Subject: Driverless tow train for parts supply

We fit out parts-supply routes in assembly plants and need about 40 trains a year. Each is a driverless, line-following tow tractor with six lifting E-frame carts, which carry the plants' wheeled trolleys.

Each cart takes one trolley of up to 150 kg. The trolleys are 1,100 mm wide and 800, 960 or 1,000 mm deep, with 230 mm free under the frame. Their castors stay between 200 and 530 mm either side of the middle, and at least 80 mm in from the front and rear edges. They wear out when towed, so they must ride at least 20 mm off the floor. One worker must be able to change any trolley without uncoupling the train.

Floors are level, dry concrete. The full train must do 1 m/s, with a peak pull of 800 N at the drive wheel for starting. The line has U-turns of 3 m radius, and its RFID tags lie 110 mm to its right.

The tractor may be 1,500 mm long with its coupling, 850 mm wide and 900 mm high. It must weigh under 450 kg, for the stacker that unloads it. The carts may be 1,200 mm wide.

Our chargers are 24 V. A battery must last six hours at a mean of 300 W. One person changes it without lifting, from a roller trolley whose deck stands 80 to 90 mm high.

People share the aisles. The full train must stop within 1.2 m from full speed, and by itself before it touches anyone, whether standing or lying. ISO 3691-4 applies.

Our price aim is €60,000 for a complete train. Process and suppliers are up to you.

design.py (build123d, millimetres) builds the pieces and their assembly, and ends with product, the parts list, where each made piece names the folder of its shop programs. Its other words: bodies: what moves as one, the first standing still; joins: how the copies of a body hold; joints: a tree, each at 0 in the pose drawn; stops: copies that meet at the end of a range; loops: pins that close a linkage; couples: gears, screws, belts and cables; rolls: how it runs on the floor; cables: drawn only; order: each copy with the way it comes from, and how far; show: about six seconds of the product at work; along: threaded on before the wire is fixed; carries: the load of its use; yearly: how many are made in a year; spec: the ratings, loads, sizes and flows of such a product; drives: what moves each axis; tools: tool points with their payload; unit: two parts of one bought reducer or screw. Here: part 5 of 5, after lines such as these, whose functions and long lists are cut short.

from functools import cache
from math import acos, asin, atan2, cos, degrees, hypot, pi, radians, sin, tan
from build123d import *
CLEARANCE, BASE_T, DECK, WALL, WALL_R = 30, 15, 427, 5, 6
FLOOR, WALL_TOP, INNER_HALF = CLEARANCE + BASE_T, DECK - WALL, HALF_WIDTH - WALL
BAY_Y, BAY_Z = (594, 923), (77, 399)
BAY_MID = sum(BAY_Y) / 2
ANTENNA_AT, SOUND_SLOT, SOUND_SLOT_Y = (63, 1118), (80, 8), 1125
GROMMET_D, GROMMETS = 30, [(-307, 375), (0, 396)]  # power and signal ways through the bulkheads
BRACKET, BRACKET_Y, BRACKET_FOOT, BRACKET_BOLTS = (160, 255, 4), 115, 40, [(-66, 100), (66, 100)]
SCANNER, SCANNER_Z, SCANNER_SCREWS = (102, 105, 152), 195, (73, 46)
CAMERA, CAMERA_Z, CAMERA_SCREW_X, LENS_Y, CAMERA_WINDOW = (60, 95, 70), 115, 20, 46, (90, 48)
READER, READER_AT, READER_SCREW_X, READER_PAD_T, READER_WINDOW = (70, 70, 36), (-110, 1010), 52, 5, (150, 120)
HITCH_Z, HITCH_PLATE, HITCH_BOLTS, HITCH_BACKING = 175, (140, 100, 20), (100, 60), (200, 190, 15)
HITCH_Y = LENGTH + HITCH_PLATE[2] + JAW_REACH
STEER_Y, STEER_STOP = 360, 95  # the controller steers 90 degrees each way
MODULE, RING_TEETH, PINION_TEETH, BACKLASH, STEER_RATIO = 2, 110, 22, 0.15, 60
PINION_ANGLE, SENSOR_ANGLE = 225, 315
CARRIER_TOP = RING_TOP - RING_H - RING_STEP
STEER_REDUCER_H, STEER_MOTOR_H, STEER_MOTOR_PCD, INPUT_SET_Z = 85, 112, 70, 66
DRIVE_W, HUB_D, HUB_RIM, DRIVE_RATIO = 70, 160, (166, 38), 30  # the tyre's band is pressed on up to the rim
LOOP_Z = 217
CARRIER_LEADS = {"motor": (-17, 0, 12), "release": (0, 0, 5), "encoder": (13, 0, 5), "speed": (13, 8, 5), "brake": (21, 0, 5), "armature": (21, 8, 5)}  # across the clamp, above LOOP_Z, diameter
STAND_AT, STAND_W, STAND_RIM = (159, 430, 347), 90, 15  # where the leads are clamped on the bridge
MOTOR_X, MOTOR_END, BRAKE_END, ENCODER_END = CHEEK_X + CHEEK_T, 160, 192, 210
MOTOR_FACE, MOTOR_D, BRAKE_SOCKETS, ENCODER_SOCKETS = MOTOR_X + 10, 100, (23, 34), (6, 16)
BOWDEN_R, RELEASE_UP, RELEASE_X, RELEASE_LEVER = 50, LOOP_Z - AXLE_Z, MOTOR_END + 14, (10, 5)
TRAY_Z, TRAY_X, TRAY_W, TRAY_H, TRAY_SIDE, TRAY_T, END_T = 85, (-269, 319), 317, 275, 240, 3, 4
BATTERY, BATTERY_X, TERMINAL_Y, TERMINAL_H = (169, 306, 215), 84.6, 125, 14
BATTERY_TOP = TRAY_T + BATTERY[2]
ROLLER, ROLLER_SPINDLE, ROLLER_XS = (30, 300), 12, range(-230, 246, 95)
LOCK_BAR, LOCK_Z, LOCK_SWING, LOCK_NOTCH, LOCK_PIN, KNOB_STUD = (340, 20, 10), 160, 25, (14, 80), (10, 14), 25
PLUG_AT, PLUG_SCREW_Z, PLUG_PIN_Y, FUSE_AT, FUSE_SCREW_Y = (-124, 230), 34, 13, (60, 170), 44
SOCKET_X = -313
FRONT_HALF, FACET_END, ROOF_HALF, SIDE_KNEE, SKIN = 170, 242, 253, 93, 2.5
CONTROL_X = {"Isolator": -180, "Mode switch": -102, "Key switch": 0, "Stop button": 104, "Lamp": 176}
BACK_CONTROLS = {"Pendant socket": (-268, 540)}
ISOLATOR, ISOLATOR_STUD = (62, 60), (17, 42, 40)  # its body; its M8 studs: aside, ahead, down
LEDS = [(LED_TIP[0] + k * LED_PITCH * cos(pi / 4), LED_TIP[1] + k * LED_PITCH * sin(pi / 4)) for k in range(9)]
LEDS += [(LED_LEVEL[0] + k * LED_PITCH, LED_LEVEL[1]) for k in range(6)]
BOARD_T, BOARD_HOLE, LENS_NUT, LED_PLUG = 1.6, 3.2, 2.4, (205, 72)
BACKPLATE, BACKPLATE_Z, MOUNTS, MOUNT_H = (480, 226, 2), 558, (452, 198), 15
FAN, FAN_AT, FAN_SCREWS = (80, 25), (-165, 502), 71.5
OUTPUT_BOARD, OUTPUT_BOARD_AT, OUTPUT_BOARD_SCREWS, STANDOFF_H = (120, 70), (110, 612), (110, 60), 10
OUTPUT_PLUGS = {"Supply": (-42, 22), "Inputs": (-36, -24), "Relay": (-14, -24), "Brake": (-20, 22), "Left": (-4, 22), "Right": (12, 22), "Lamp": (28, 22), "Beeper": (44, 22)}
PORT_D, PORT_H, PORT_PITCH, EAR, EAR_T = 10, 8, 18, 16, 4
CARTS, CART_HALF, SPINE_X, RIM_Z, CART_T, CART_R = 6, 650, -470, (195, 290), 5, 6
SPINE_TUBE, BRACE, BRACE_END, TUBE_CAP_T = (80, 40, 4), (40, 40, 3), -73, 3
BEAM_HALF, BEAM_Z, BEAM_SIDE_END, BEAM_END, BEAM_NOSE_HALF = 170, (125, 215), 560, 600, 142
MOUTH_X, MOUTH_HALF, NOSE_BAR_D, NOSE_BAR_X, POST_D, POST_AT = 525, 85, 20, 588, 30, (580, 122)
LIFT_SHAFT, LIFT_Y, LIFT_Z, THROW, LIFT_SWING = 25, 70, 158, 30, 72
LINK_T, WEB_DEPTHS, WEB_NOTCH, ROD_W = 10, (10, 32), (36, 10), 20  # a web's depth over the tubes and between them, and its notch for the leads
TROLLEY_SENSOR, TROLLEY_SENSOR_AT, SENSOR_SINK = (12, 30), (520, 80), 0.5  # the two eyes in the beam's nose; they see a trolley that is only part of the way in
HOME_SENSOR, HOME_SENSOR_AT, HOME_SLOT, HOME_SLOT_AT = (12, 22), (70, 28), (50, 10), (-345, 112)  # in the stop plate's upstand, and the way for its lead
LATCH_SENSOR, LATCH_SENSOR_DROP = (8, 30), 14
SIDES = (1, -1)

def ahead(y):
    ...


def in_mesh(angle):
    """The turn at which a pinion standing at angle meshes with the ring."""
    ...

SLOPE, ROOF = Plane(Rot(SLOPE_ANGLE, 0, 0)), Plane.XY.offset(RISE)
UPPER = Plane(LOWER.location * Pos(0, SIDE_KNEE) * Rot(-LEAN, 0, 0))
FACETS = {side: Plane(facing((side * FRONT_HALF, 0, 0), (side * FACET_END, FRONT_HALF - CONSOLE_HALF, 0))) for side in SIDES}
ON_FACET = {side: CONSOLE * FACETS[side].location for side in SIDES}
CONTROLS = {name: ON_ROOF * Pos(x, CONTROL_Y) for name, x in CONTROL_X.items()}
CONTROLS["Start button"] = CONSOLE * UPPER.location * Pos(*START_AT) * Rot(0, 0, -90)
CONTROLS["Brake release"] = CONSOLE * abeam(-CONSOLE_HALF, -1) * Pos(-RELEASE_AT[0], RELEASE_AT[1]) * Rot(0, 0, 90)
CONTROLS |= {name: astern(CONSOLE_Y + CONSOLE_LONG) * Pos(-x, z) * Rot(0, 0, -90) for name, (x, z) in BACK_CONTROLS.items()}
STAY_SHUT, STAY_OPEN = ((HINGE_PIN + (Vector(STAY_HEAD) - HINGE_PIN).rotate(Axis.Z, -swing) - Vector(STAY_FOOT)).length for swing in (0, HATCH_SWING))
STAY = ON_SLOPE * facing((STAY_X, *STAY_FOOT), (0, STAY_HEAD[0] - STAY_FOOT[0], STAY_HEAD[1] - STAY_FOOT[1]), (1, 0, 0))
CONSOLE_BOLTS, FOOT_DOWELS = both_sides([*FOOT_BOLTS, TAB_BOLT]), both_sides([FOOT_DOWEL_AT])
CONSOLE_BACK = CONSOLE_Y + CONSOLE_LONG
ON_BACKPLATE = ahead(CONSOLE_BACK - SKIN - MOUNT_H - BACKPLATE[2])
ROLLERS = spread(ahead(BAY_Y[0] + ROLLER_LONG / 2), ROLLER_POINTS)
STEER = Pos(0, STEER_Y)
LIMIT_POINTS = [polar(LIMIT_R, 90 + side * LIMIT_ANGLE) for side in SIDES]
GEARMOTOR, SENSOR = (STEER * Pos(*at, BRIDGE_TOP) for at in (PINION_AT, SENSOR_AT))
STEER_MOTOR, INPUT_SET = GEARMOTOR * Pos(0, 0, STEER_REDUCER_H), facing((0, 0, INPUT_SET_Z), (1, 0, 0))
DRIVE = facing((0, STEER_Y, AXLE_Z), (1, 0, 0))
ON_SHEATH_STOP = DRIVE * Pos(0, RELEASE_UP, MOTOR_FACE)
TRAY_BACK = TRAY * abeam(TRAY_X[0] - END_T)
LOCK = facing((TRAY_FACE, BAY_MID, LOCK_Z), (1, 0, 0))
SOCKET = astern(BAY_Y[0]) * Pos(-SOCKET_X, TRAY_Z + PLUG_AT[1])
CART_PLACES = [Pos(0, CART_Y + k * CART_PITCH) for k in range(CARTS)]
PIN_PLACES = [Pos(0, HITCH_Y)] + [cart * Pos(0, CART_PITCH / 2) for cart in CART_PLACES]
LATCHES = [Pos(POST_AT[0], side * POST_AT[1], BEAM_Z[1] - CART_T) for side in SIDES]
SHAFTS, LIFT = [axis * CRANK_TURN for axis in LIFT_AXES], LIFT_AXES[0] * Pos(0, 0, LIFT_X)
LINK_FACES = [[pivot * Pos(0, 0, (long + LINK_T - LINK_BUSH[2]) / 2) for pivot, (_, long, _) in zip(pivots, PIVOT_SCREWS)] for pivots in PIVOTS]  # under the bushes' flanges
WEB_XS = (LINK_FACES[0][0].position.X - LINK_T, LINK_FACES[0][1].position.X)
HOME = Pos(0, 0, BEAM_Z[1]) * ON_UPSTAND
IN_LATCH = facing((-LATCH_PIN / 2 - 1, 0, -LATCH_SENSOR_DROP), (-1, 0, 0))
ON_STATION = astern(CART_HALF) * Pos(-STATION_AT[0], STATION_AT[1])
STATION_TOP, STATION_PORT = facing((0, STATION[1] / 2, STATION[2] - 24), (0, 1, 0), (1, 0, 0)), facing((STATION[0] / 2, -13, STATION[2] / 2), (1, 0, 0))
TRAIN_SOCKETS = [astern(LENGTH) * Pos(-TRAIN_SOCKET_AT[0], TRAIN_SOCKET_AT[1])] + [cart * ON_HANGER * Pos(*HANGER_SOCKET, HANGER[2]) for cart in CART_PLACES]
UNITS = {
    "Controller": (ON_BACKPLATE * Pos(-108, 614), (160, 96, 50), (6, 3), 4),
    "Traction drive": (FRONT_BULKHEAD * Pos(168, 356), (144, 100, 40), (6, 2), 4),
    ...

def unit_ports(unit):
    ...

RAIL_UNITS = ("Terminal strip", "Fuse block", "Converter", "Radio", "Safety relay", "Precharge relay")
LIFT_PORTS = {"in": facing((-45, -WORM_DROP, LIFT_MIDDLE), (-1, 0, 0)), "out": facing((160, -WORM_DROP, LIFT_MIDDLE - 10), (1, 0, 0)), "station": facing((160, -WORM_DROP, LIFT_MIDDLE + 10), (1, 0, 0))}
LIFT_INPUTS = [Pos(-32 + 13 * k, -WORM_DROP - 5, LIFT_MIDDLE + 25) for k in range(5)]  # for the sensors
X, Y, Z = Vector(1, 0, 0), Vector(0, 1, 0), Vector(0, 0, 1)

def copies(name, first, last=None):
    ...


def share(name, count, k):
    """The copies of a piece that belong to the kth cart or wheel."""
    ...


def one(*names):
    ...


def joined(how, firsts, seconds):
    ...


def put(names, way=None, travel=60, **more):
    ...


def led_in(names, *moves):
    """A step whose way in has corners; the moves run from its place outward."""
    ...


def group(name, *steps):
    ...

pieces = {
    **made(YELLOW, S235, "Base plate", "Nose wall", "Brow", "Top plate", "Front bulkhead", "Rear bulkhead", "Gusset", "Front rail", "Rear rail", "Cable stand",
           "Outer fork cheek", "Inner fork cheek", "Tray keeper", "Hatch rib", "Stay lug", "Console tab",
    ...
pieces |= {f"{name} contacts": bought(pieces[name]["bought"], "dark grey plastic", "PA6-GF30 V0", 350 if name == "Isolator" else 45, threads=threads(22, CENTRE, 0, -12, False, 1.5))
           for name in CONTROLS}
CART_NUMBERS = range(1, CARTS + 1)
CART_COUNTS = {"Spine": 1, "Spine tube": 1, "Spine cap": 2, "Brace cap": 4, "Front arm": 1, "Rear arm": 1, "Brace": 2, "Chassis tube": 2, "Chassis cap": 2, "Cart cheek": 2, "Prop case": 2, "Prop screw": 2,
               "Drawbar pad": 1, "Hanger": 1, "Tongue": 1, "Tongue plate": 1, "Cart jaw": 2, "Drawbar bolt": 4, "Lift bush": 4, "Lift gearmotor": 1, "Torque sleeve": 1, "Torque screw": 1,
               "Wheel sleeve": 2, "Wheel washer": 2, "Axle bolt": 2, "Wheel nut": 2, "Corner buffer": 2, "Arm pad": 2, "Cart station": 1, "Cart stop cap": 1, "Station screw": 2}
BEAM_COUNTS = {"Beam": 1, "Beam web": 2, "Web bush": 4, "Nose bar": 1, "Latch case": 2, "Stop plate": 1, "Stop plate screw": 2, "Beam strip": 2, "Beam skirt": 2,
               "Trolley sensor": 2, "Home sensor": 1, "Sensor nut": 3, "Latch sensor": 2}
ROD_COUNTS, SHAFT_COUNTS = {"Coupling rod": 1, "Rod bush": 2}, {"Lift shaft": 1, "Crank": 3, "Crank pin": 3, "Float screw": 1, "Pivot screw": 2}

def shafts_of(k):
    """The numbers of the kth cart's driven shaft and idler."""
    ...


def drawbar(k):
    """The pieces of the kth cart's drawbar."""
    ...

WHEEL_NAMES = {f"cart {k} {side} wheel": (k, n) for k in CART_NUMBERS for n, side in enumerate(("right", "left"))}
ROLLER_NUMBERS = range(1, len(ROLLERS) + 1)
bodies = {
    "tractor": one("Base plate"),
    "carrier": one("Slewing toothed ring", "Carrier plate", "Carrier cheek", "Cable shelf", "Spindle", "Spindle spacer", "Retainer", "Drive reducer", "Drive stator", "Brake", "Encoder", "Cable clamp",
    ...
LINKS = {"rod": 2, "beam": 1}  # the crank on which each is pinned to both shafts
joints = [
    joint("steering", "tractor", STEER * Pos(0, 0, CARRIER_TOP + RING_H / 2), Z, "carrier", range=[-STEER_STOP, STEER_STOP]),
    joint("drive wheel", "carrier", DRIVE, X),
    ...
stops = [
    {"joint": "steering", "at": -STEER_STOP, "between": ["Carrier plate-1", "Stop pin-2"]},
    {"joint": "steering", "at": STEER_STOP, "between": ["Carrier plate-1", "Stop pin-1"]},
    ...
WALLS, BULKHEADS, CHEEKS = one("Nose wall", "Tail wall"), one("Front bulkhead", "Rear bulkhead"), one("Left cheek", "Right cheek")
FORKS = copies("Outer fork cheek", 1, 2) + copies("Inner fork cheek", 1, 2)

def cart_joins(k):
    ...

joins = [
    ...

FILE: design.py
    ["Hatch seal-1", "Console shell-1", "glue"], *joined("snap", one(*RAIL_UNITS), one("DIN rail")),
    *[join for k, board in enumerate(("Left LED board", "Right LED board"), 1) for join in joined("solder", one(board), share("LED", len(LEDS), k) + share("Lens nut", 3, k))],
    *[join for k in CART_NUMBERS for join in cart_joins(k)],
]

# ---- Order of assembly

UP_SLOPE, OFF_SLOPE = SLOPE.y_dir, SLOPE.z_dir


def rear_wheel_steps(k, out):
    inner, outer, spacers = share("Rear bearing inner", 2, k), share("Rear bearing outer", 2, k), [f"Outer spacer-{k}"]
    return [group(f"rear wheel {k}", put([f"Rear hub-{k}", f"Rear tyre-{k}"]), put([inner[0], outer[0]], out), put([f"Inner spacer-{k}"], -out), put([inner[1], outer[1]], -out)),
            put([f"@rear wheel {k}"], -Z, 220), put(spacers, Z, 140), put([f"Rear axle-{k}"], -out, 125)]


def indicator_steps(k, side, board):
    out = FACETS[side].z_dir
    return [group(f"indicator {k}", put([board]), put(share("LED", len(LEDS), k) + share("Lens nut", 3, k), out)), led_in([f"@indicator {k}"], out * -110, Z * -200),
            put([f"Lens-{k}"], out), put(share("Lens screw", 3, k), out)]


def lift_steps(k):
    """The cranks are pinned to the beam on the bench; each shaft then goes in through cheeks, cranks and gearmotor."""
    own = lambda name: share(name, (CART_COUNTS | BEAM_COUNTS | ROD_COUNTS)[name], k)
    of_both = lambda name, n: [share(name, SHAFT_COUNTS[name], shaft)[n] for shaft in shafts_of(k)]
    from_below = -Plane(SHAFTS[0]).x_dir
    bench = [
        group(f"beam {k}", put(own("Beam")), put(own("Beam web"), -Z, 100), put(own("Nose bar"), Z), *[put([case, bolt], -Z) for case, bolt in zip(own("Latch case"), share("Latch bolt", 2, k))],
              put(own("Web bush")[:2], X, 15), put(own("Web bush")[2:], -X, 15), put(of_both("Crank", 0) + of_both("Crank", 1), -Z),
              put(of_both("Float screw", 0), X, 45), put(of_both("Pivot screw", 0), -X, 45)),
        group(f"rod {k}", put(own("Coupling rod")), put(own("Rod bush"), X, 15)),
        *[group(f"shaft {n}", put([f"Lift shaft-{n}"]), put(share("Crank", 3, n)[2:], X, 25), put(share("Crank pin", 3, n)[2:], Plane(SHAFTS[0]).y_dir, 50)) for n in shafts_of(k)]]
    fitting = [
        put(own("Lift bush"), X, 20), led_in([f"Lift gearmotor-{k}", f"Lift output-{k}", f"Torque sleeve-{k}"], X * 30, Z * -180), put(own("Torque screw"), X, 45), put([f"@beam {k}"], Z, 150),
        *[put([f"@shaft {n}"], X, 920) for n in shafts_of(k)], put(of_both("Crank pin", 0) + of_both("Crank pin", 1) + [f"Hub pin-{k}"], from_below, 50),
        put([f"@rod {k}"], X, 160), put(of_both("Pivot screw", 1), X, 40),
        put(own("Stop plate") + own("Beam strip"), Z), put(own("Stop plate screw"), Z), put(own("Trolley sensor"), -Z), put(own("Sensor nut")[:2], -Z), put(own("Latch sensor"), -X, 20),
        put(own("Home sensor"), X), put(own("Sensor nut")[2:], -X, 25)]
    return bench, fitting


def cart_steps(k):
    own = lambda name: share(name, (CART_COUNTS | BEAM_COUNTS)[name], k)
    flange, bar, cap, eye, bush = drawbar(k)
    bench, lift = lift_steps(k)
    wheels = [step for n, out in enumerate((-X, X)) for step in (
        put([share("Cart wheel", 2, k)[n], own("Wheel sleeve")[n]], -Z, 180), put([own("Wheel washer")[n]], out, 10), put([own("Axle bolt")[n]], out, 95), put([own("Wheel nut")[n]], -out, 25))]
    props = [put([case, leg], Y * side) for case, leg, side in zip(own("Prop case"), share("Prop leg", 2, k), SIDES)]
    rubber = [step for n, side in enumerate(SIDES) for step in (put([own("Beam skirt")[n]], Y * side), put([own("Corner buffer")[n]], -Y * side))]
    return [
        group(f"drawbar {k}", put([eye]), put([bush], Z), put([bar], Z), put([flange], Y), put([cap], Z)), *bench,
        group(f"cart {k}", put(own("Spine")), put(own("Spine tube"), -Z), put(own("Chassis tube"), X), put(own("Cart cheek"), -Z, 180), put(own("Chassis cap"), X),
              put(own("Front arm"), -Y, 120), put(own("Rear arm"), Y, 120),
              put(own("Brace")[:1] + own("Hanger"), Y), put(own("Brace")[1:] + own("Drawbar pad"), -Y), put(own("Tongue"), Y), put(own("Tongue plate"), Y), put(own("Cart jaw"), Y),
              put(own("Spine cap")[:1], Y), put(own("Spine cap")[1:], -Y), put(own("Brace cap")[:2], -X), put(own("Brace cap")[2:], Z), *props,
              put([f"@drawbar {k}"], -Y), put(own("Drawbar bolt"), -Y, 30), *wheels, *lift, put(own("Prop screw"), -X, 20), put([f"Train socket-{k + 1}"], Y),
              put(own("Cart station") + own("Cart stop cap"), Y), put(own("Station screw"), Y), put(own("Arm pad"), -Z), *rubber,
              *([put(one("Handle pad"), -Y), put(one("Handle"), -Y), put(one("Handle nut"), Y)] if k == 1 else [])),
        put([f"@cart {k}"], Y, 120), put([f"Hitch pin-{k}"], Z, 100), put([f"Pin clip-{k}"], X),
    ]


order = [
    # chassis
    put(one("Base plate")), put(BULKHEADS + FORKS + one("Tray stop"), Z), put(one("Axle nut"), X), put(copies("Axle nut", 2), -X),
    put(one("Tray keeper"), Y), put(copies("Tray keeper", 2), -Y), put(one("Nose wall"), Z, 400), put(copies("Gusset", 1, 4), Z, 260),
    put(one("Drive bridge"), Z, 160), put(copies("Stop pin", 1, 2) + one("Cable stand"), Z, 70), put(one("Brow"), Z), put(one("Tail wall"), Z, 400), put(one("Hitch backing"), Z, 400), put(one("Panel frame"), -X),
    put(one("Front rail"), X - Y), put(copies("Front rail", 2), -X - Y), put(one("Rear rail"), X + Y), put(copies("Rear rail", 2), Y - X),
    group("deck", put(one("Top plate")), put(copies("Lid tab", 1, 6), -Z)), put(["@deck"], Z),
    put(copies("Grommet", 1, 2), -Y, 20), put(copies("Grommet", 3, 4), Y, 20), put(copies("Cable clamp", 2), Y, 30),
    *[led_in([f"Bay roller-{k}", f"Roller spindle-{k}"], Y * 2, Z * 40, X * 620) for k in ROLLER_NUMBERS],
    *[led_in([f"Roller screw-{k}"], Y * -25, (-x, -80, 0), Z * -100) for k, x in enumerate(ROLLER_XS, 1)], led_in(copies("Roller pin", 1, len(ROLLERS)), Y * 32, Z * 400),
    *rear_wheel_steps(1, X), *rear_wheel_steps(2, -X),
    group("hitch", put(one("Hitch plate")), put(copies("Hitch jaw", 1, 2), Y)), put(["@hitch"], Y), put(copies("Hitch bolt", 1, 4), Y),
    group("sensors", put(one("Sensor bracket")), put(one("Scanner", "Scanner display"), -Y), put(one("Guide camera"), -Y), put(copies("Sensor screw", 1, 6), Y)),
    led_in(["@sensors"], Z * 5, Y * 88, Z * 400), put(copies("Bracket screw", 1, 2), Z, 400),
    # drive unit
    group("wheel", put(one("Wheel hub")), put(one("Drive tyre"), -X, 80), put(one("Lip seal"), X), put(["Drive bearing inner-2", "Drive bearing outer-2"], -X, 80),
          put(one("Bearing spacer", "Spindle spacer"), -X, 80), put(one("Drive bearing inner", "Drive bearing outer"), -X, 80)),
    group("reducer", put(one("Drive reducer", "Drive reducer output", "Drive reducer input")), put(one("Retainer"), -X), put(copies("Reducer screw", 1, 4), -X)),
    group("cap", put(one("Hub cap")), put(one("Cap O-ring"), X)),
    group("hub unit", put(one("Spindle")), put(["@wheel"], -X, 80), put(["@reducer"], -X, 110), put(copies("Retainer screw", 1, 6), -X), put(["@cap"], -X),
          put(copies("Cap screw", 1, 6), -X), put(one("Dust cap"), -X)),
    group("sheath stop", put(one("Sheath stop")), put(one("Bowden adjuster"), -X), put(one("Adjuster nut"), X)),
    group("motor", put(one("Drive stator", "Drive rotor")), put(["@sheath stop"], Z)),
    group("drive unit", put(one("Carrier plate")), put(one("Carrier cheek"), -Z), put(copies("Carrier rib", 1, 2), -X - Z), put(one("Cable shelf"), -Z),
          put(copies("Carrier dowel", 1, 2), Z), put(one("Cable clamp"), X),
          put(one("Slewing inner ring", "Slewing toothed ring"), Z), put(copies("Carrier bolt", 1, 6), -Z), put(["@hub unit"], -X, 200),
          put(["@motor"], X), put(copies("Motor bolt", 1, 4) + copies("Sheath bolt", 1, 2), X), put(one("Brake", "Brake disc"), X), put(copies("Brake screw", 1, 3), X),
          put(one("Encoder", "Encoder disc"), X), put(copies("Encoder screw", 1, 2), X)),
    put(["@drive unit"], -Z, 280), put(copies("Ring bolt", 1, 6), Z),
    group("gearmotor", put(one("Steering reducer", "Steering reducer output", "Steering reducer input")), put(one("Pinion"), -Z), put(one("Pinion washer"), -Z), put(one("Pinion screw"), -Z),
          put(one("Steering stator", "Steering rotor"), Z), put(copies("Servo screw", 1, 4), Z), put(one("Input set screw"), X, 30)),
    group("angle sensor", put(one("Angle sensor", "Angle sensor shaft")), put(one("Sensor gear"), -Z), put(one("Gear set screw"), X.rotate(Axis.Z, in_mesh(SENSOR_ANGLE).orientation.Z), 20)),
    put(["@gearmotor"], Z, 200), put(["@angle sensor"], Z, 200), put(copies("Seat screw", 1, 8), Z), put(copies("Limit switch", 1, 2), Z), put(copies("Thin nut", 1, 2), Z),
    put(copies("Gear guard", 1, 2), -Z, 260), put(copies("Guard screw", 1, 4), -Z, 260),
    # power electrics
    led_in(one("Traction drive", "Steering drive") + copies("Contactor", 1, 2), Y * -15, Z * 150), put(copies("Unit screw", 1, 12), -Y, 20),
    led_in(one("Reader pad"), Z * 5, X * 15, Z * 400), put(one("Tag reader"), Z, 400), put(copies("Reader screw", 1, 2), Z), put(copies("Static strap", 1, 2), -Z), put(copies("Strap screw", 1, 2), -Z),
    *[led_in(names, Y * ahead_by, X * inward, Z * 150) for k, (unit, ahead_by, inward) in enumerate((("Beeper", 50, 10), ("Battery socket", 35, 90)), 7)
      for names in (one(unit), share("Unit screw", 2, k))],
    *[led_in(names, Y * -140, Z * 150) for names in (one("Charge socket"), copies("Socket screw", 1, 2))], put(one("Train socket"), Y),
    put(one("Antenna"), Z), led_in(copies("Thin nut", 3), Z * -20, Y * -80, Z * 80),
    led_in(copies("Slide", 1, 2), Z * 40, X * 120), put(copies("Slide screw", 1, 2), Z),
    *[put(names, Y * side) for k, side in enumerate(SIDES, 1) for names in ([f"Tray guide-{k}"], share("Guide screw", 3, k))],
    # console
    group("backplate", put(one("Backplate")), put(copies("Backplate nut", 1, 6) + copies("Standoff", 1, 4), Y), put(copies("Rubber mount", 1, 4), Y), put(copies("Mount screw", 1, 4), -Y),
          put(one("Controller", "DIN rail", "Output board"), -Y), put(copies("Backplate screw", 1, 4) + copies("Rail screw", 1, 2) + copies("Board screw", 1, 4), -Y), put(one(*RAIL_UNITS), -Y)),
    group("hatch", put(one("Hatch")), put(one("Hatch rib") + copies("Hinge nut", 5, 8), -OFF_SLOPE), put(one("Hinge base", "Hinge leaf"), OFF_SLOPE), put(["Hinge base-2", "Hinge leaf-2"], OFF_SLOPE),
          put(copies("Leaf screw", 1, 4) + copies("Hatch stud", 1, 2), OFF_SLOPE), put(copies("Stud clip", 1, 2), -X, 10)),
    group("console", put(one("Console shell")), put(one("Left cheek"), X), put(one("Right cheek"), -X), put(one("Facet"), FACETS[1].z_dir), put(copies("Facet", 2), FACETS[-1].z_dir),
          put(copies("Stud receptacle", 1, 2), -OFF_SLOPE, 10), put(one("Console foot"), -Z), put(one("Stay lug") + copies("Console tab", 1, 2), Y, 30),
          put(copies("Hinge nut", 1, 4), -OFF_SLOPE, 10), put(one("Hatch seal"), OFF_SLOPE),
          *indicator_steps(1, 1, "Left LED board-1"), *indicator_steps(2, -1, "Right LED board-1"),
          put(one("Isolator", "Mode switch", "Key switch", "Lamp"), Z), put(one("Stop button", "Stop button cap"), Z),
          led_in([f"{name} contacts-1" for name in CONTROL_X], Z * -20, Y * -40, Z * -320),
          put(one("Brake release"), -X), led_in(one("Brake release contacts"), X * 60, Y * -40, Z * -200),
          put(one(*BACK_CONTROLS), Y), led_in([f"{name} contacts-1" for name in BACK_CONTROLS], Y * -60, X * 40, Z * -200),
          led_in(one("Fan"), Y * -60, Z * -130), put(copies("Fan screw", 1, 4), Y), led_in(["@backplate"], Y * -45, Z * -260), put(copies("Mount screw", 5, 8), Y),
          put(one("Start button", "Start button cap"), UPPER.z_dir), led_in(one("Start button contacts"), UPPER.z_dir * -15, Y * -40, Z * -80, Y * -80, X * -100, Z * -220)),
    put(copies("Foot dowel", 1, 2), Z), put(["@console"], Z, 100), put(copies("Console bolt", 1, len(CONSOLE_BOLTS)), Z, 320),
    put(one("Stay tube", "Stay rod"), OFF_SLOPE), led_in(one("Stay screw"), X * 30, OFF_SLOPE * 80), put(["@hatch"], OFF_SLOPE), put(copies("Hinge screw", 1, 4), OFF_SLOPE),
    led_in(copies("Stay screw", 2), X * 30, (27, -85, -110), Z * -520),
    *[led_in([f"Cross pin-{k}"], UP_SLOPE * 12, Y * 60, (-side * 90, 35, 0), Z * -460) for k, side in enumerate(SIDES, 1)],
    # battery and covers
    group("clamp", put(one("Clamp bar")), put(one("Catch rib"), Z), put(copies("Battery pad", 3), -Z), put(one("Tray catch"), -Y), put(one("Catch screw"), -Y)),
    group("tray", put(one("Tray")), put(copies("Divider", 1, 2), Z, 300), put(one("Tray back"), -X), put(one("Tray face"), X), put(one("Weld nut"), -X, 20),
          put(one("Lock stop"), X, 20), *[led_in([f"Divider nut-{k}"], Z * -10, X * side * 35, Z * 100) for k, side in enumerate(SIDES, 1)],
          put(one("Main fuse"), X, 20), put(copies("Tray screw", 1, 2), X, 15),
          put(one("Battery plug"), -X), put(copies("Tray screw", 3, 4), -X), put(one("Battery pad"), -X), put(copies("Battery pad", 2), X),
          put(["Battery-1"], Z, 300), put(["Battery-2"], Z, 300)),
    put(["@tray"], X, 700), put(["@clamp"], Z, 150), put(copies("Clamp screw", 1, 2), Z),
    put(one("Lock bar"), turn={"at": list(LOCK.position), "axis": list(X), "angle": LOCK_SWING}, way=X), put(one("Star knob"), X),
    put(one("Deck lid"), Z), put(copies("Lid screw", 1, 6), Z), put(one("Service panel"), X), put(copies("Panel screw", 1, 4), X), put(one("Front plate"), -Y), put(copies("Plate screw", 1, 4), -Y),
    # train
    *[step for k in CART_NUMBERS for step in cart_steps(k)],
    put([f"Hitch pin-{CARTS + 1}"], Z, 100), put([f"Pin clip-{CARTS + 1}"], X),
]

# ---- Cables

def cable(d, finish, *corners, body="tractor", turning=0, onto="carrier", radius=0):
    """A cable by its corners, each rounded to over three diameters or to radius; the last `turning` corners ride on the body `onto`."""
    points = [Vector(p) for p in corners]
    ways = [(b - a).normalized() for a, b in zip(points, points[1:])]
    owner = lambda k: onto if k >= len(points) - turning else body
    through = [(owner(0), points[0], ways[0])]
    for k in range(1, len(ways)):
        cut = max(radius, 3.3 * d) * max(tan(radians(ways[k - 1].get_angle(ways[k]) / 2)), 0.3)
        through += [(owner(k), points[k] - ways[k - 1] * cut, ways[k - 1]), (owner(k), points[k] + ways[k] * cut, ways[k])]
    through.append((owner(len(ways)), points[-1], ways[-1]))
    return {"d": d, "finish": finish, "through": [[name, list(at), list(way)] for name, at, way in through]}


def spot(place, x, y, z):
    return (place * Pos(x, y, z)).position


def port(unit, k):
    return spot(UNITS[unit][0], *unit_ports(unit)[k], UNITS[unit][1][2] + PORT_H)


def terminal(control, side=1):
    return spot(CONTROLS[control], 10 * side, -22, -37 - SKIN)


def stud(side):
    return spot(CONTROLS["Isolator"], side * ISOLATOR_STUD[0], -ISOLATOR_STUD[1], -ISOLATOR_STUD[2] - SKIN)


def plug(name):
    return spot(ON_BACKPLATE * Pos(*OUTPUT_BOARD_AT), *OUTPUT_PLUGS[name], STANDOFF_H - BACKPLATE[2] + BOARD_T)


def lead(end, y):
    """The corner straight in front of a socket, at y."""
    return Vector(end.X, y, end.Z)


def leaving(end, y):
    return end, lead(end, y)


def entering(end, y):
    return lead(end, y), end


def patch(d, finish, a, b, y):
    """A lead between two sockets, dressed square in the plane at y where its bends have room: first plumb, then level."""
    knee = [(a.X, y, b.Z)] if min(abs(a.X - b.X), abs(a.Z - b.Z)) > 7 * d else []
    return cable(d, finish, *leaving(a, y), *knee, *entering(b, y))


def under(end, z):
    """The corner plumb with a socket, at z."""
    return Vector(end.X, end.Y, z)


def to_carrier(name, finish, start, level, aside, *end):
    """A lead that is clamped in the stand and in the cheek. Between them 800 of it lie free in a coil over the bridge and hang down the ring's bore, and take up the steering."""
    across, up, d = CARRIER_LEADS[name]
    x, y, z = STAND_AT[0] + across, STEER_Y + across, STAND_AT[2] + up
    coil = [(x, COIL_Y[0], level), (COIL_X[0], COIL_Y[0], level), (COIL_X[0], COIL_Y[1], level), (COIL_X[1], COIL_Y[1], level), (COIL_X[1], y + 2 * up, level), (aside, y + 2 * up, level)]
    return cable(d, finish, *start, (x, STAND_AT[1] + 25, z), (x, STAND_AT[1] - 45, z), *coil, (aside, y, LOOP_Z + up), *end, turning=len(end) + 1)

def along_cart(k, socket, side, inside=0):
    """The corners from a socket on a lift's gearmotor to the middle of an arm, tied under spine and arm; inside is how far it lies beside the train lead."""
    start = spot(LIFT * LIFT_PORTS[socket], 0, 0, PORT_H)
    x, y, z = SPINE_X + SPINE_TUBE[0] + 7 + inside, side * (160 + inside), RIM_Z[0] - 9
    corners = [start, lead(start, y), (x, y, start.Z), (x, side * 230, start.Z), (x, side * 290, z), (x, side * (605 - inside), z), (-130, side * (605 - inside), z)]
    return [spot(CART_PLACES[k - 1], *corner) for corner in corners]


def station_lead(k):
    end = spot(ON_STATION * STATION_PORT, 0, 0, PORT_H)
    corners = [(120, 595, RIM_Z[0] - 9), (170, end.Y, RIM_Z[0] - 9), end - X * 60, end]
    return cable(6, TRAIN_LEAD, *along_cart(k, "station", 1, 10)[:-1], *[spot(CART_PLACES[k - 1], *corner) for corner in corners], body=f"cart {k}")


def sensor_lead(k, n, way, *corners):
    """From the nth input of the kth cart's gearmotor it hangs in a free bow, which takes up the lift; then it is tied under the beam, and leaves along way through a web's notch."""
    on_cart = lambda *points: [spot(CART_PLACES[k - 1], *point) for point in points]
    socket, lane = spot(LIFT * LIFT_INPUTS[n], 0, 0, PORT_H), 6 * (n - 2)
    notch = WEB_XS[way > 0] + LINK_T / 2 + way * 45
    fixed = cable(4, GREY, *on_cart(socket, socket + X * 80), body=f"cart {k}")
    lifted = cable(4, GREY, *on_cart((BOW_X, lane, UNDER_BEAM - 20), (BOW_X, lane, UNDER_BEAM), (notch, lane, UNDER_BEAM), *corners), body=f"cart {k} beam")
    return {**fixed, "through": fixed["through"] + lifted["through"]}


def sensor_leads(k):
    (x, y), tail = TROLLEY_SENSOR_AT, BEAM_Z[1] - TROLLEY_SENSOR[1] + 4
    eye = lambda side: [(x - 45, side * y, UNDER_BEAM), (x - 25, side * y, tail), (x - TROLLEY_SENSOR[0] / 2, side * y, tail)]
    latch = lambda side: [(x - 45, side * POST_AT[1], UNDER_BEAM), *(spot(LATCHES[side < 0] * IN_LATCH, 0, 0, LATCH_SENSOR[1] + back) for back in (25, 0))]
    slot_x, slot_y = HOME_SLOT_AT
    home = spot(HOME, -HOME_SENSOR[0] / 2, 0, HOME_SENSOR[1] - 4)
    to_home = [(slot_x + 45, slot_y, UNDER_BEAM), (slot_x + 18, slot_y, UNDER_BEAM), (slot_x - 18, slot_y, BEAM_Z[1] + 2.5), (home.X + 10, slot_y, BEAM_Z[1] + 2.5), (home.X, slot_y, home.Z), home]
    return [sensor_lead(k, 0, 1, *latch(-1)), sensor_lead(k, 1, 1, *eye(-1)), sensor_lead(k, 2, -1, *to_home), sensor_lead(k, 3, 1, *eye(1)), sensor_lead(k, 4, 1, *latch(1))]


def train_lead(k):
    """From the socket ahead to the kth cart's lift; it passes the hitch pin's axis, so that a bend takes little of its slack."""
    start, pin, cart = spot(TRAIN_SOCKETS[k - 1], 0, 0, 40), PIN_PLACES[k - 1], CART_PLACES[k - 1]
    if k > 1:
        ahead_of_pin, behind_pin = [spot(pin, 0, -90, 105)], [spot(pin, 0, 90, 105), spot(cart, 0, -720, 165)]
    else:
        ahead_of_pin, behind_pin = [], [spot(pin, 0, 90, 310), spot(pin, 0, 200, 231), spot(cart, 0, -940, 231), spot(cart, -45, -860, 231), spot(cart, -45, -740, 165)]
    behind_pin += [spot(cart, -45, -605, 165), *reversed(along_cart(k, "in", -1))]
    return cable(10, TRAIN_LEAD, start, start + Y * 30, *ahead_of_pin, *behind_pin, body=f"cart {k - 1}" if k > 1 else "tractor", turning=len(behind_pin), onto=f"cart {k}")


RED, RETURN, GREY, SCREENED, MOTOR_LEAD, SAFE = "red rubber", "black rubber", "grey rubber", "#5b3a8e rubber", "orange rubber", "yellow rubber"
TRAIN_LEAD = "dark grey rubber"  # two cores of 4 mm2, the CAN pair, and four cores for the two channels of the carts' stop loop
BOW_X, UNDER_BEAM = 120, BEAM_Z[1] - CART_T - 4
COIL_X, COIL_Y = (-55, 85), (318, 445)
POST_Z = TRAY_Z + BATTERY_TOP + TERMINAL_H - 6
POWER_Z, SIGNAL_Z = (z for _, z in GROMMETS)
BATTERY_PLUS, BATTERY_MINUS = (spot(SOCKET, x, 20 + PORT_H, BAY_MID + PLUG_AT[0] - BAY_Y[0] + y) for x, y in ((0, 0), (-10, 22)))
FUSE_IN, FUSE_OUT = (spot(TRAY_BACK * Pos(*FUSE_AT), side * 25, 16 + PORT_H, END_T + 13) for side in SIDES)
PLUG_PLUS, PLUG_MINUS = (spot(TRAY_BACK * Pos(*PLUG_AT), side * PLUG_PIN_Y, 0, END_T + PORT_H) for side in SIDES)
MOTOR_PORT = spot(DRIVE, CARRIER_LEADS["motor"][0], 64, 122)
ARMATURE_PORT, BRAKE_PORT = (spot(DRIVE, x, 46, MOTOR_END + 20) for x in BRAKE_SOCKETS)
SPEED_PORT, ENCODER_PORT = (spot(DRIVE, x, 29, BRAKE_END + 9) for x in ENCODER_SOCKETS)
RELEASE_KNOB = spot(CONTROLS["Brake release"], 0, 0, -SKIN - 46)
TRAIN_POWER, TRAIN_BUS, TRAIN_LOOP = (spot(TRAIN_SOCKETS[0], x, y, -12) for x, y in ((4, 0), (-5, 0), (-2, 7)))
SERVO_ENCODER, SERVO_POWER = (spot(STEER_MOTOR, side * 12, 0, STEER_MOTOR_H + PORT_H) for side in SIDES)
LIMIT_PORTS = [spot(STEER, *at, CARRIER_TOP + 67) for at in LIMIT_POINTS]
SAFE_ANGLE_PORT, SENSOR_PORT = (spot(SENSOR, side * 12, 0, 48 + PORT_H) for side in SIDES)
SCANNER_STOP, SCANNER_WARNING = (Vector(side * 30, BRACKET_Y - 16, SCANNER_Z + SCANNER[2] + PORT_H) for side in SIDES)
CAMERA_PORT = Vector(0, BRACKET_Y + 6, CAMERA_Z + 20)
READER_PORT, ANTENNA_PORT = Vector(*READER_AT, FLOOR + READER_PAD_T + READER[2] + PORT_H), Vector(*ANTENNA_AT, DECK - 16)

# Rails
#   24 V battery, 100 Ah: two blocks in series, 80 A fuse, plug, isolator. Every lead is 16 mm2 up to the next fuse. The tray is exchanged, or charged in place over a flat twin.
#   24 V drives, 65 A peak: isolator, two contactors in series, traction drive (50 A peak, 6 mm2 to its motor); 25 A fuse and 4 mm2 to the steering drive (15 A peak);
#     30 A fuse and 4 mm2 to the carts' lifts (5 A each, only at a standstill). A 2 A fuse and the precharge relay fill the drives' capacitors before the contactors close.
#   24 V control, 5 A: isolator, 6 A fuse, converter, terminal strip; it feeds controller, safety relay, output board and fan (3.7 A in all), and through them radio, sensors and the drives' logic.
#   Red and black leads have one core, all others their own return.
# Loads and inputs
#   Drive motor and its encoder: traction drive. Steering motor, its encoder and both limit switches: steering drive. Both drives and the lifts: CAN from the controller.
#   Brake (0.8 A), both indicators, lamp and beeper: output board. The brake's plus runs through the safety relay, so a stop lets it fall in while the lamps stay on.
#     The leads' plugs at that board: supply JST VH 2-way; brake XH 3-way and safety relay XH 4-way, both on the outer pins; inputs XH 6-way; indicators, lamp and beeper XH 2-way.
#   Scanner, warning field: controller, which slows the train. Protective field: safety relay, which at once cuts the drives' torque and drops the brake; no stop relies on a drive.
#   Second outputs of the drive's encoder and of the angle sensor: safety relay. By speed and steering angle it picks the scanner's field, 0.4 m long at 0.3 m/s up to 1.4 m at 1.05 m/s
#     and swung into the bend, and it stops the train if that runs too fast for its field, its bend or its mode.
#   Stop button, and the six carts' stop buttons in a two-channel loop that a plug in the last socket closes: safety relay, which drops the brake and opens both contactors,
#     and so stops the lifts too; a parted lead does the same. It reads the contactors' monitoring contacts back, and the start button resets it.
#   Charger's pilot contacts, the brake release's switch, and the brake's armature monitor if it disagrees with the coil: safety relay; each keeps the drives off.
#   Mode switch and the hand control's enabling button: safety relay, which allows 0.3 m/s by hand.
#   Camera, tag reader, angle sensor, hand control, mode, key and start switches: controller. Antenna: radio.
#   On each cart, the station's buttons and the home, latch and trolley sensors: its lift's driver. A lift runs only while its button is held and the train stands, and rises only if the
#     beam is empty, or a trolley is home with both bolts up. The controller drives off only when every cart is empty, or home, latched and raised.
cables = [
    # in the tray
    cable(8, RED, (9 - BATTERY_X, BAY_MID + TERMINAL_Y, POST_Z), (BATTERY_X - 9, BAY_MID + TERMINAL_Y, POST_Z), body="tray"),
    cable(8, RED, (BATTERY_X, BAY_MID - TERMINAL_Y + 9, POST_Z), (BATTERY_X, 695, POST_Z + 8), (-170, 695, 350), (-190, FUSE_IN.Y, 350), under(FUSE_IN, 350), FUSE_IN, body="tray"),
    cable(8, RED, FUSE_OUT, under(FUSE_OUT, 340), (-195, 720, 330), (-195, PLUG_PLUS.Y, PLUG_PLUS.Z), PLUG_PLUS, body="tray"),
    cable(8, RETURN, (-9 - BATTERY_X, BAY_MID - TERMINAL_Y, POST_Z), (-130, BAY_MID - TERMINAL_Y, POST_Z), (-180, PLUG_MINUS.Y, PLUG_MINUS.Z), PLUG_MINUS, body="tray"),
    # power
    cable(8, RED, BATTERY_PLUS, under(BATTERY_PLUS, POWER_Z), (BATTERY_PLUS.X, 470, POWER_Z), under(lead(stud(-1), 330), POWER_Z), *entering(stud(-1), 330)),
    cable(8, RETURN, BATTERY_MINUS, under(BATTERY_MINUS, POWER_Z), (BATTERY_MINUS.X, 488, POWER_Z), *entering(port("Traction drive", 6), 488)),
    cable(8, RED, *leaving(stud(1), 330), under(lead(stud(1), 330), 395), (-140, 478, 390), *entering(port("First contactor", 0), 478)),
    patch(8, RED, port("First contactor", 1), port("Second contactor", 0), 501),
    patch(8, RED, port("Second contactor", 1), port("Traction drive", 0), 501),
    cable(8, RED, *leaving(port("Second contactor", 1), 492), under(lead(port("Second contactor", 1), 492), 412), under(lead(port("Fuse block", 5), 306), 412), *entering(port("Fuse block", 5), 306)),
    cable(8, RETURN, *leaving(port("Traction drive", 6), 510), under(lead(port("Traction drive", 6), 510), 412), (50, 296, 412), *entering(port("Fuse block", 4), 296)),
    cable(7, GREY, *leaving(port("Fuse block", 6), 328), under(lead(port("Fuse block", 6), 328), 412), under(lead(port("Steering drive", 2), 328), 412), *entering(port("Steering drive", 2), 328)),
    patch(4, RED, port("Fuse block", 2), port("Precharge relay", 0), 284),
    patch(4, RED, port("Precharge relay", 2), port("Fuse block", 5), 278),
    cable(9, GREY, spot(SOCKET, 0, 0, BAY_MID + PLUG_AT[0] - BAY_Y[0] + 30 + PORT_H), (SOCKET_X, 760, TRAY_Z + PLUG_AT[1]), (GROMMETS[0][0], 860, POWER_Z - 3),
          (GROMMETS[0][0], 1050, POWER_Z - 3), *entering(port("Charge socket", 0), 1050)),
    # to the train
    cable(9, TRAIN_LEAD, *leaving(port("Fuse block", 7), 318), under(lead(port("Fuse block", 7), 318), 400), (GROMMETS[0][0] - 1, 460, POWER_Z + 7.5),
          (GROMMETS[0][0] - 1, 1100, POWER_Z + 7.5), *entering(TRAIN_POWER, 1140)),
    cable(5, SCREENED, *leaving(port("Controller", 17), 325), (-15, 325, 440), (0, 345, SIGNAL_Z + 1), (0, 1060, SIGNAL_Z + 1), *entering(TRAIN_BUS, 1150)),
    *[train_lead(k) for k in CART_NUMBERS],
    *[cable(10, TRAIN_LEAD, *along_cart(k, "out", 1), *[spot(TRAIN_SOCKETS[k], 0, 0, z) for z in (-55, -12)], body=f"cart {k}") for k in CART_NUMBERS],
    *[station_lead(k) for k in CART_NUMBERS],
    *[sensor for k in CART_NUMBERS for sensor in sensor_leads(k)],
    # to the wheel carrier
    to_carrier("motor", MOTOR_LEAD, [port("Traction drive", 7)], STAND_AT[2], 2, under(MOTOR_PORT, LOOP_Z), MOTOR_PORT),
    to_carrier("encoder", SCREENED, leaving(port("Traction drive", 9), 500), 359, 2, (150, STEER_Y + 13, LOOP_Z), under(ENCODER_PORT, 190), ENCODER_PORT),
    to_carrier("speed", SAFE, [*leaving(port("Safety relay", 16), 284), (166, 300, 405), (172, 480, 405), (172, 480, STAND_AT[2] + 8)], 371, 12,
               (ENCODER_PORT.X - 15, STEER_Y + 13, LOOP_Z + 8), under(SPEED_PORT, 190), SPEED_PORT),
    to_carrier("brake", GREY, [*leaving(plug("Brake"), 344), (140, 300, 400), (185, 485, 390), (180, 485, STAND_AT[2])], 365, 2, (110, STEER_Y + 21, LOOP_Z), under(BRAKE_PORT, 195), BRAKE_PORT),
    to_carrier("armature", SAFE, [*leaving(port("Safety relay", 17), 298), (185, 300, 400), (195, 480, 400), (180, 480, STAND_AT[2] + 8)], 377, 12,
               (140, STEER_Y + 21, LOOP_Z + 8), under(ARMATURE_PORT, 200), ARMATURE_PORT),
    # The brake's Bowden cable comes down the steering axis, so that steering only turns it in its ferrule; its wire runs on from the sheath stop to the lever
    cable(CARRIER_LEADS["release"][2], "dark grey rubber", RELEASE_KNOB, (-117, STEER_Y, RELEASE_KNOB.Z), (0, STEER_Y, 360), (0, STEER_Y, LOOP_Z), spot(ON_SHEATH_STOP, 0, 0, -2),
          turning=2, radius=BOWDEN_R),
    cable(1.5, "steel", spot(ON_SHEATH_STOP, 0, 0, -2), spot(DRIVE, 0, RELEASE_UP, RELEASE_X), body="carrier"),
    # steering
    cable(7, MOTOR_LEAD, *leaving(port("Steering drive", 1), 420), (-156, SERVO_POWER.Y, 375), (-156, SERVO_POWER.Y, 530), under(SERVO_POWER, 530), SERVO_POWER),
    cable(5, SCREENED, *leaving(port("Steering drive", 5), 430), (-145, 300, 350), (-145, 300, 550), under(SERVO_ENCODER, 550), SERVO_ENCODER),
    cable(4, GREY, LIMIT_PORTS[0], under(LIMIT_PORTS[0], 330), (-150, 440, 325), *entering(port("Steering drive", 4), 500)),
    cable(4, GREY, LIMIT_PORTS[1], under(LIMIT_PORTS[1], 330), (60, 452, 312), (-160, 452, 312), *entering(port("Steering drive", 0), 505)),
    cable(5, SCREENED, SENSOR_PORT, under(SENSOR_PORT, 570), *entering(port("Controller", 11), 275)),
    # control supply
    cable(8, RED, *leaving(stud(1), 330), *entering(port("Fuse block", 0), 322)),
    patch(4, RED, port("Fuse block", 1), port("Converter", 2), 304),
    patch(4, RETURN, port("Fuse block", 3), port("Converter", 3), 298),
    patch(4, GREY, port("Converter", 0), port("Terminal strip", 5), 298),
    patch(4, GREY, port("Terminal strip", 1), port("Controller", 10), 345),
    patch(4, GREY, port("Terminal strip", 2), port("Safety relay", 3), 292),
    patch(4, GREY, port("Terminal strip", 3), plug("Supply"), 338),
    patch(3, GREY, port("Terminal strip", 0), spot(ahead(CONSOLE_BACK - SKIN), FAN_AT[0] + 34, FAN_AT[1] + 34, FAN[1]), 352),
    # stop circuit
    cable(5, SAFE, *leaving(terminal("Stop button"), 345), under(lead(terminal("Stop button"), 345), 665), under(lead(port("Safety relay", 4), 290), 665),
          *entering(port("Safety relay", 4), 290)),
    patch(4, SAFE, terminal("Start button", -1), port("Safety relay", 5), 296),
    cable(7, SAFE, SCANNER_STOP, under(SCANNER_STOP, 385), under(lead(port("Safety relay", 10), 270), 385), *entering(port("Safety relay", 10), 270)),
    cable(4, SAFE, *leaving(port("Safety relay", 14), 298), (220, 305, 440), (220, 305, 305), (220, 472, 305), *entering(port("First contactor", 2), 472)),
    cable(4, SAFE, *leaving(port("Safety relay", 11), 290), (228, 305, 440), (228, 305, 305), (228, 482, 305), *entering(port("Second contactor", 2), 482)),
    cable(5, SAFE, *leaving(port("Safety relay", 12), 294), (180, 305, 400), (180, 505, 400), *entering(port("Traction drive", 3), 505)),
    patch(5, SAFE, port("Traction drive", 2), port("Steering drive", 3), 468),
    cable(4, SAFE, *leaving(port("Safety relay", 9), 300), (0, 335, SIGNAL_Z + 8), (0, 1000, SIGNAL_Z + 8), *entering(port("Charge socket", 1), 1080)),
    cable(4, SAFE, *leaving(terminal("Brake release"), 294), (-215, 294, 500), (110, 294, 500), *entering(port("Safety relay", 13), 300)),
    cable(4, SAFE, *leaving(port("Safety relay", 15), 296), (50, 335, SIGNAL_Z - 5), (6, 360, SIGNAL_Z - 5), (6, 1080, SIGNAL_Z - 5), *entering(TRAIN_LOOP, 1160)),
    cable(5, SAFE, SAFE_ANGLE_PORT, under(SAFE_ANGLE_PORT, 495), *entering(port("Safety relay", 0), 296)),
    cable(4, SAFE, *leaving(terminal("Mode switch", -1), 364), under(lead(terminal("Mode switch", -1), 364), 670), *entering(port("Safety relay", 1), 294)),
    cable(4, SAFE, terminal("Pendant socket", -1), terminal("Pendant socket", -1) + X * 20, (-215, 305, 575), (140, 305, 575), *entering(port("Safety relay", 2), 298)),
    patch(4, GREY, port("Safety relay", 7), plug("Relay"), 286),
    patch(4, GREY, port("Safety relay", 8), port("Precharge relay", 1), 300),
    patch(4, GREY, port("Safety relay", 6), port("Controller", 9), 280),
    # signals
    cable(5, SCREENED, *leaving(port("Controller", 8), 312), (-30, 312, 410), (-30, 515, 410), (213, 515, 410), *entering(port("Traction drive", 11), 515)),
    patch(5, SCREENED, port("Traction drive", 1), port("Steering drive", 6), 480),
    cable(5, SCREENED, SCANNER_WARNING, under(SCANNER_WARNING, 385), (-35, 240, 385), (-35, 270, 600), *entering(port("Controller", 0), 320)),
    cable(4, GREY, terminal("Pendant socket"), terminal("Pendant socket") + X * 26, (-220, 345, 560), *entering(port("Controller", 12), 345)),
    patch(6, GREY, port("Controller", 5), plug("Inputs"), 340),
    patch(5, SCREENED, port("Controller", 4), port("Radio", 0), 300),
    patch(4, GREY, terminal("Mode switch"), port("Controller", 1), 350),
    patch(4, GREY, terminal("Key switch"), port("Controller", 2), 350),
    patch(4, GREY, terminal("Start button"), port("Controller", 3), 332),
    cable(5, SCREENED, CAMERA_PORT, lead(CAMERA_PORT, 139), (0, 139, 385), (-25, 230, 430), (-25, 245, 580), *entering(port("Controller", 7), 290)),
    cable(5, SCREENED, *leaving(port("Controller", 6), 320), (-40, 320, 440), (-6, 320, SIGNAL_Z + 2), (-6, READER_PORT.Y, SIGNAL_Z + 2), under(READER_PORT, 380), READER_PORT),
    cable(3, SCREENED, *leaving(port("Radio", 3), 315), (6, 315, SIGNAL_Z + 2), (6, 1000, SIGNAL_Z + 2), under(ANTENNA_PORT, 375), ANTENNA_PORT),
    # lamps and beeper
    cable(4, GREY, *leaving(plug("Beeper"), 274), (130, 274, 440), (0, 320, SIGNAL_Z - 6), (0, 1005, SIGNAL_Z - 6), *entering(port("Beeper", 0), 1005)),
    patch(4, GREY, terminal("Lamp"), plug("Lamp"), 355),
    *[cable(4, GREY, *(spot(ON_FACET[side], side * LED_PLUG[0], LED_PLUG[1], -SKIN - LENS_NUT - BOARD_T - z) for z in (0, 45)), (side * 150, 240, 580), *entering(plug(name), 268))
      for side, name in ((1, "Left"), (-1, "Right"))],
]

# A full beam asks 52 N m of its lift when the cranks lie level.
CART_LOAD_KG, TOW_NEWTONS = 150, 800  # the most on one cart; the pull at peak torque


def snake(angle):
    """The train on an S in its line."""
    return {f"hitch {k}": angle * way for k, way in zip(CART_NUMBERS, (-1, 1, 1, -0.5, -1, 0.5))}


def lifted(angle):
    return {f"cart {k} lift": angle for k in CART_NUMBERS}


product = {
    "name": "Line-following tow tractor with six E-frame carts",
    "yearly": 40,
    "pieces": pieces,
    "bodies": bodies,
    "joins": joins,
    "joints": joints,
    "stops": stops,
    "loops": [{"between": ["stay rod", "hatch"], "at": list((STAY * Pos(0, 0, STAY_SHUT)).position), "axis": list(X)},
              *[{"between": [f"cart {k} {link}", f"cart {k} idler"], "at": list((CART_PLACES[k - 1] * LINK_FACES[1][n]).position), "axis": list(X)} for k in CART_NUMBERS for link, n in LINKS.items()]],
    "couples": [
        {"follows": "pinion", "drive": "steering", "ratio": -RING_TEETH / PINION_TEETH, "between": one("Pinion", "Slewing toothed ring")},
        {"follows": "sensor gear", "drive": "steering", "ratio": -RING_TEETH / PINION_TEETH, "between": one("Sensor gear", "Slewing toothed ring")},
        {"follows": "steering rotor", "drive": "pinion", "ratio": STEER_RATIO, "between": one("Steering reducer input", "Steering reducer output"), "unit": True},
        {"follows": "drive rotor", "drive": "drive wheel", "ratio": DRIVE_RATIO, "between": one("Drive reducer input", "Drive reducer output"), "unit": True},
    ],
    "drives": [
        {"joint": "steering", "by": one("Steering stator", "Steering rotor"), "rated": 40, "peak": 80, "speed": 60, "brake": False},
        {"joint": "drive wheel", "by": one("Drive stator", "Drive rotor"), "rated": 60, "peak": 80, "speed": 600, "brake": True},
        *[{"joint": f"cart {k} lift", "by": [f"Lift gearmotor-{k}", f"Lift output-{k}"], "rated": 70, "peak": 100, "speed": 30, "brake": True} for k in CART_NUMBERS],
    ],
    "rolls": {"along": [0, -1, 0], "driven_by": "drive wheel",
              "wheels": [["drive wheel", "Drive tyre-1"], ["left rear wheel", "Rear tyre-1"], ["right rear wheel", "Rear tyre-2"], *[[name, bodies[name][0]] for name in WHEEL_NAMES]]},
    "tools": [{"on": f"Beam-{k}", "at": list(CART_PLACES[k - 1].position + Z * BEAM_Z[1]), "payload_kg": CART_LOAD_KG} for k in CART_NUMBERS],
    "carries": [{"on": ["Beam-1"], "newtons": 10 * CART_LOAD_KG}],  # all six carts are alike
    "cables": cables,
    "order": order,
    "show": [
        {"move": lifted(LIFT_SWING), "seconds": 0.8, "light": True},
        {"move": {"steering": 60}, "seconds": 0.6},
        {"move": {"steering": -60}, "seconds": 1},
        {"move": {"steering": 0}, "seconds": 0.6},
        {"move": {"drive wheel": 720}, "seconds": 1.2},
        {"move": {"drive wheel": 1260, "steering": 15, **snake(8)}, "seconds": 1.2},
        {"move": {"drive wheel": 1800, "steering": 0, **snake(0)}, "seconds": 1.2},
        {"move": lifted(0), "seconds": 0.8},
    ],
    "spec": {"grams": 350_000 + CARTS * 90_000, "volts": 24, "watts": 300, "run_hours": 6,
             "loads": [{"on": "Hitch pin-1", "newtons": TOW_NEWTONS, "way": list(Y), "at": [0, HITCH_Y, HITCH_Z]}]},
}
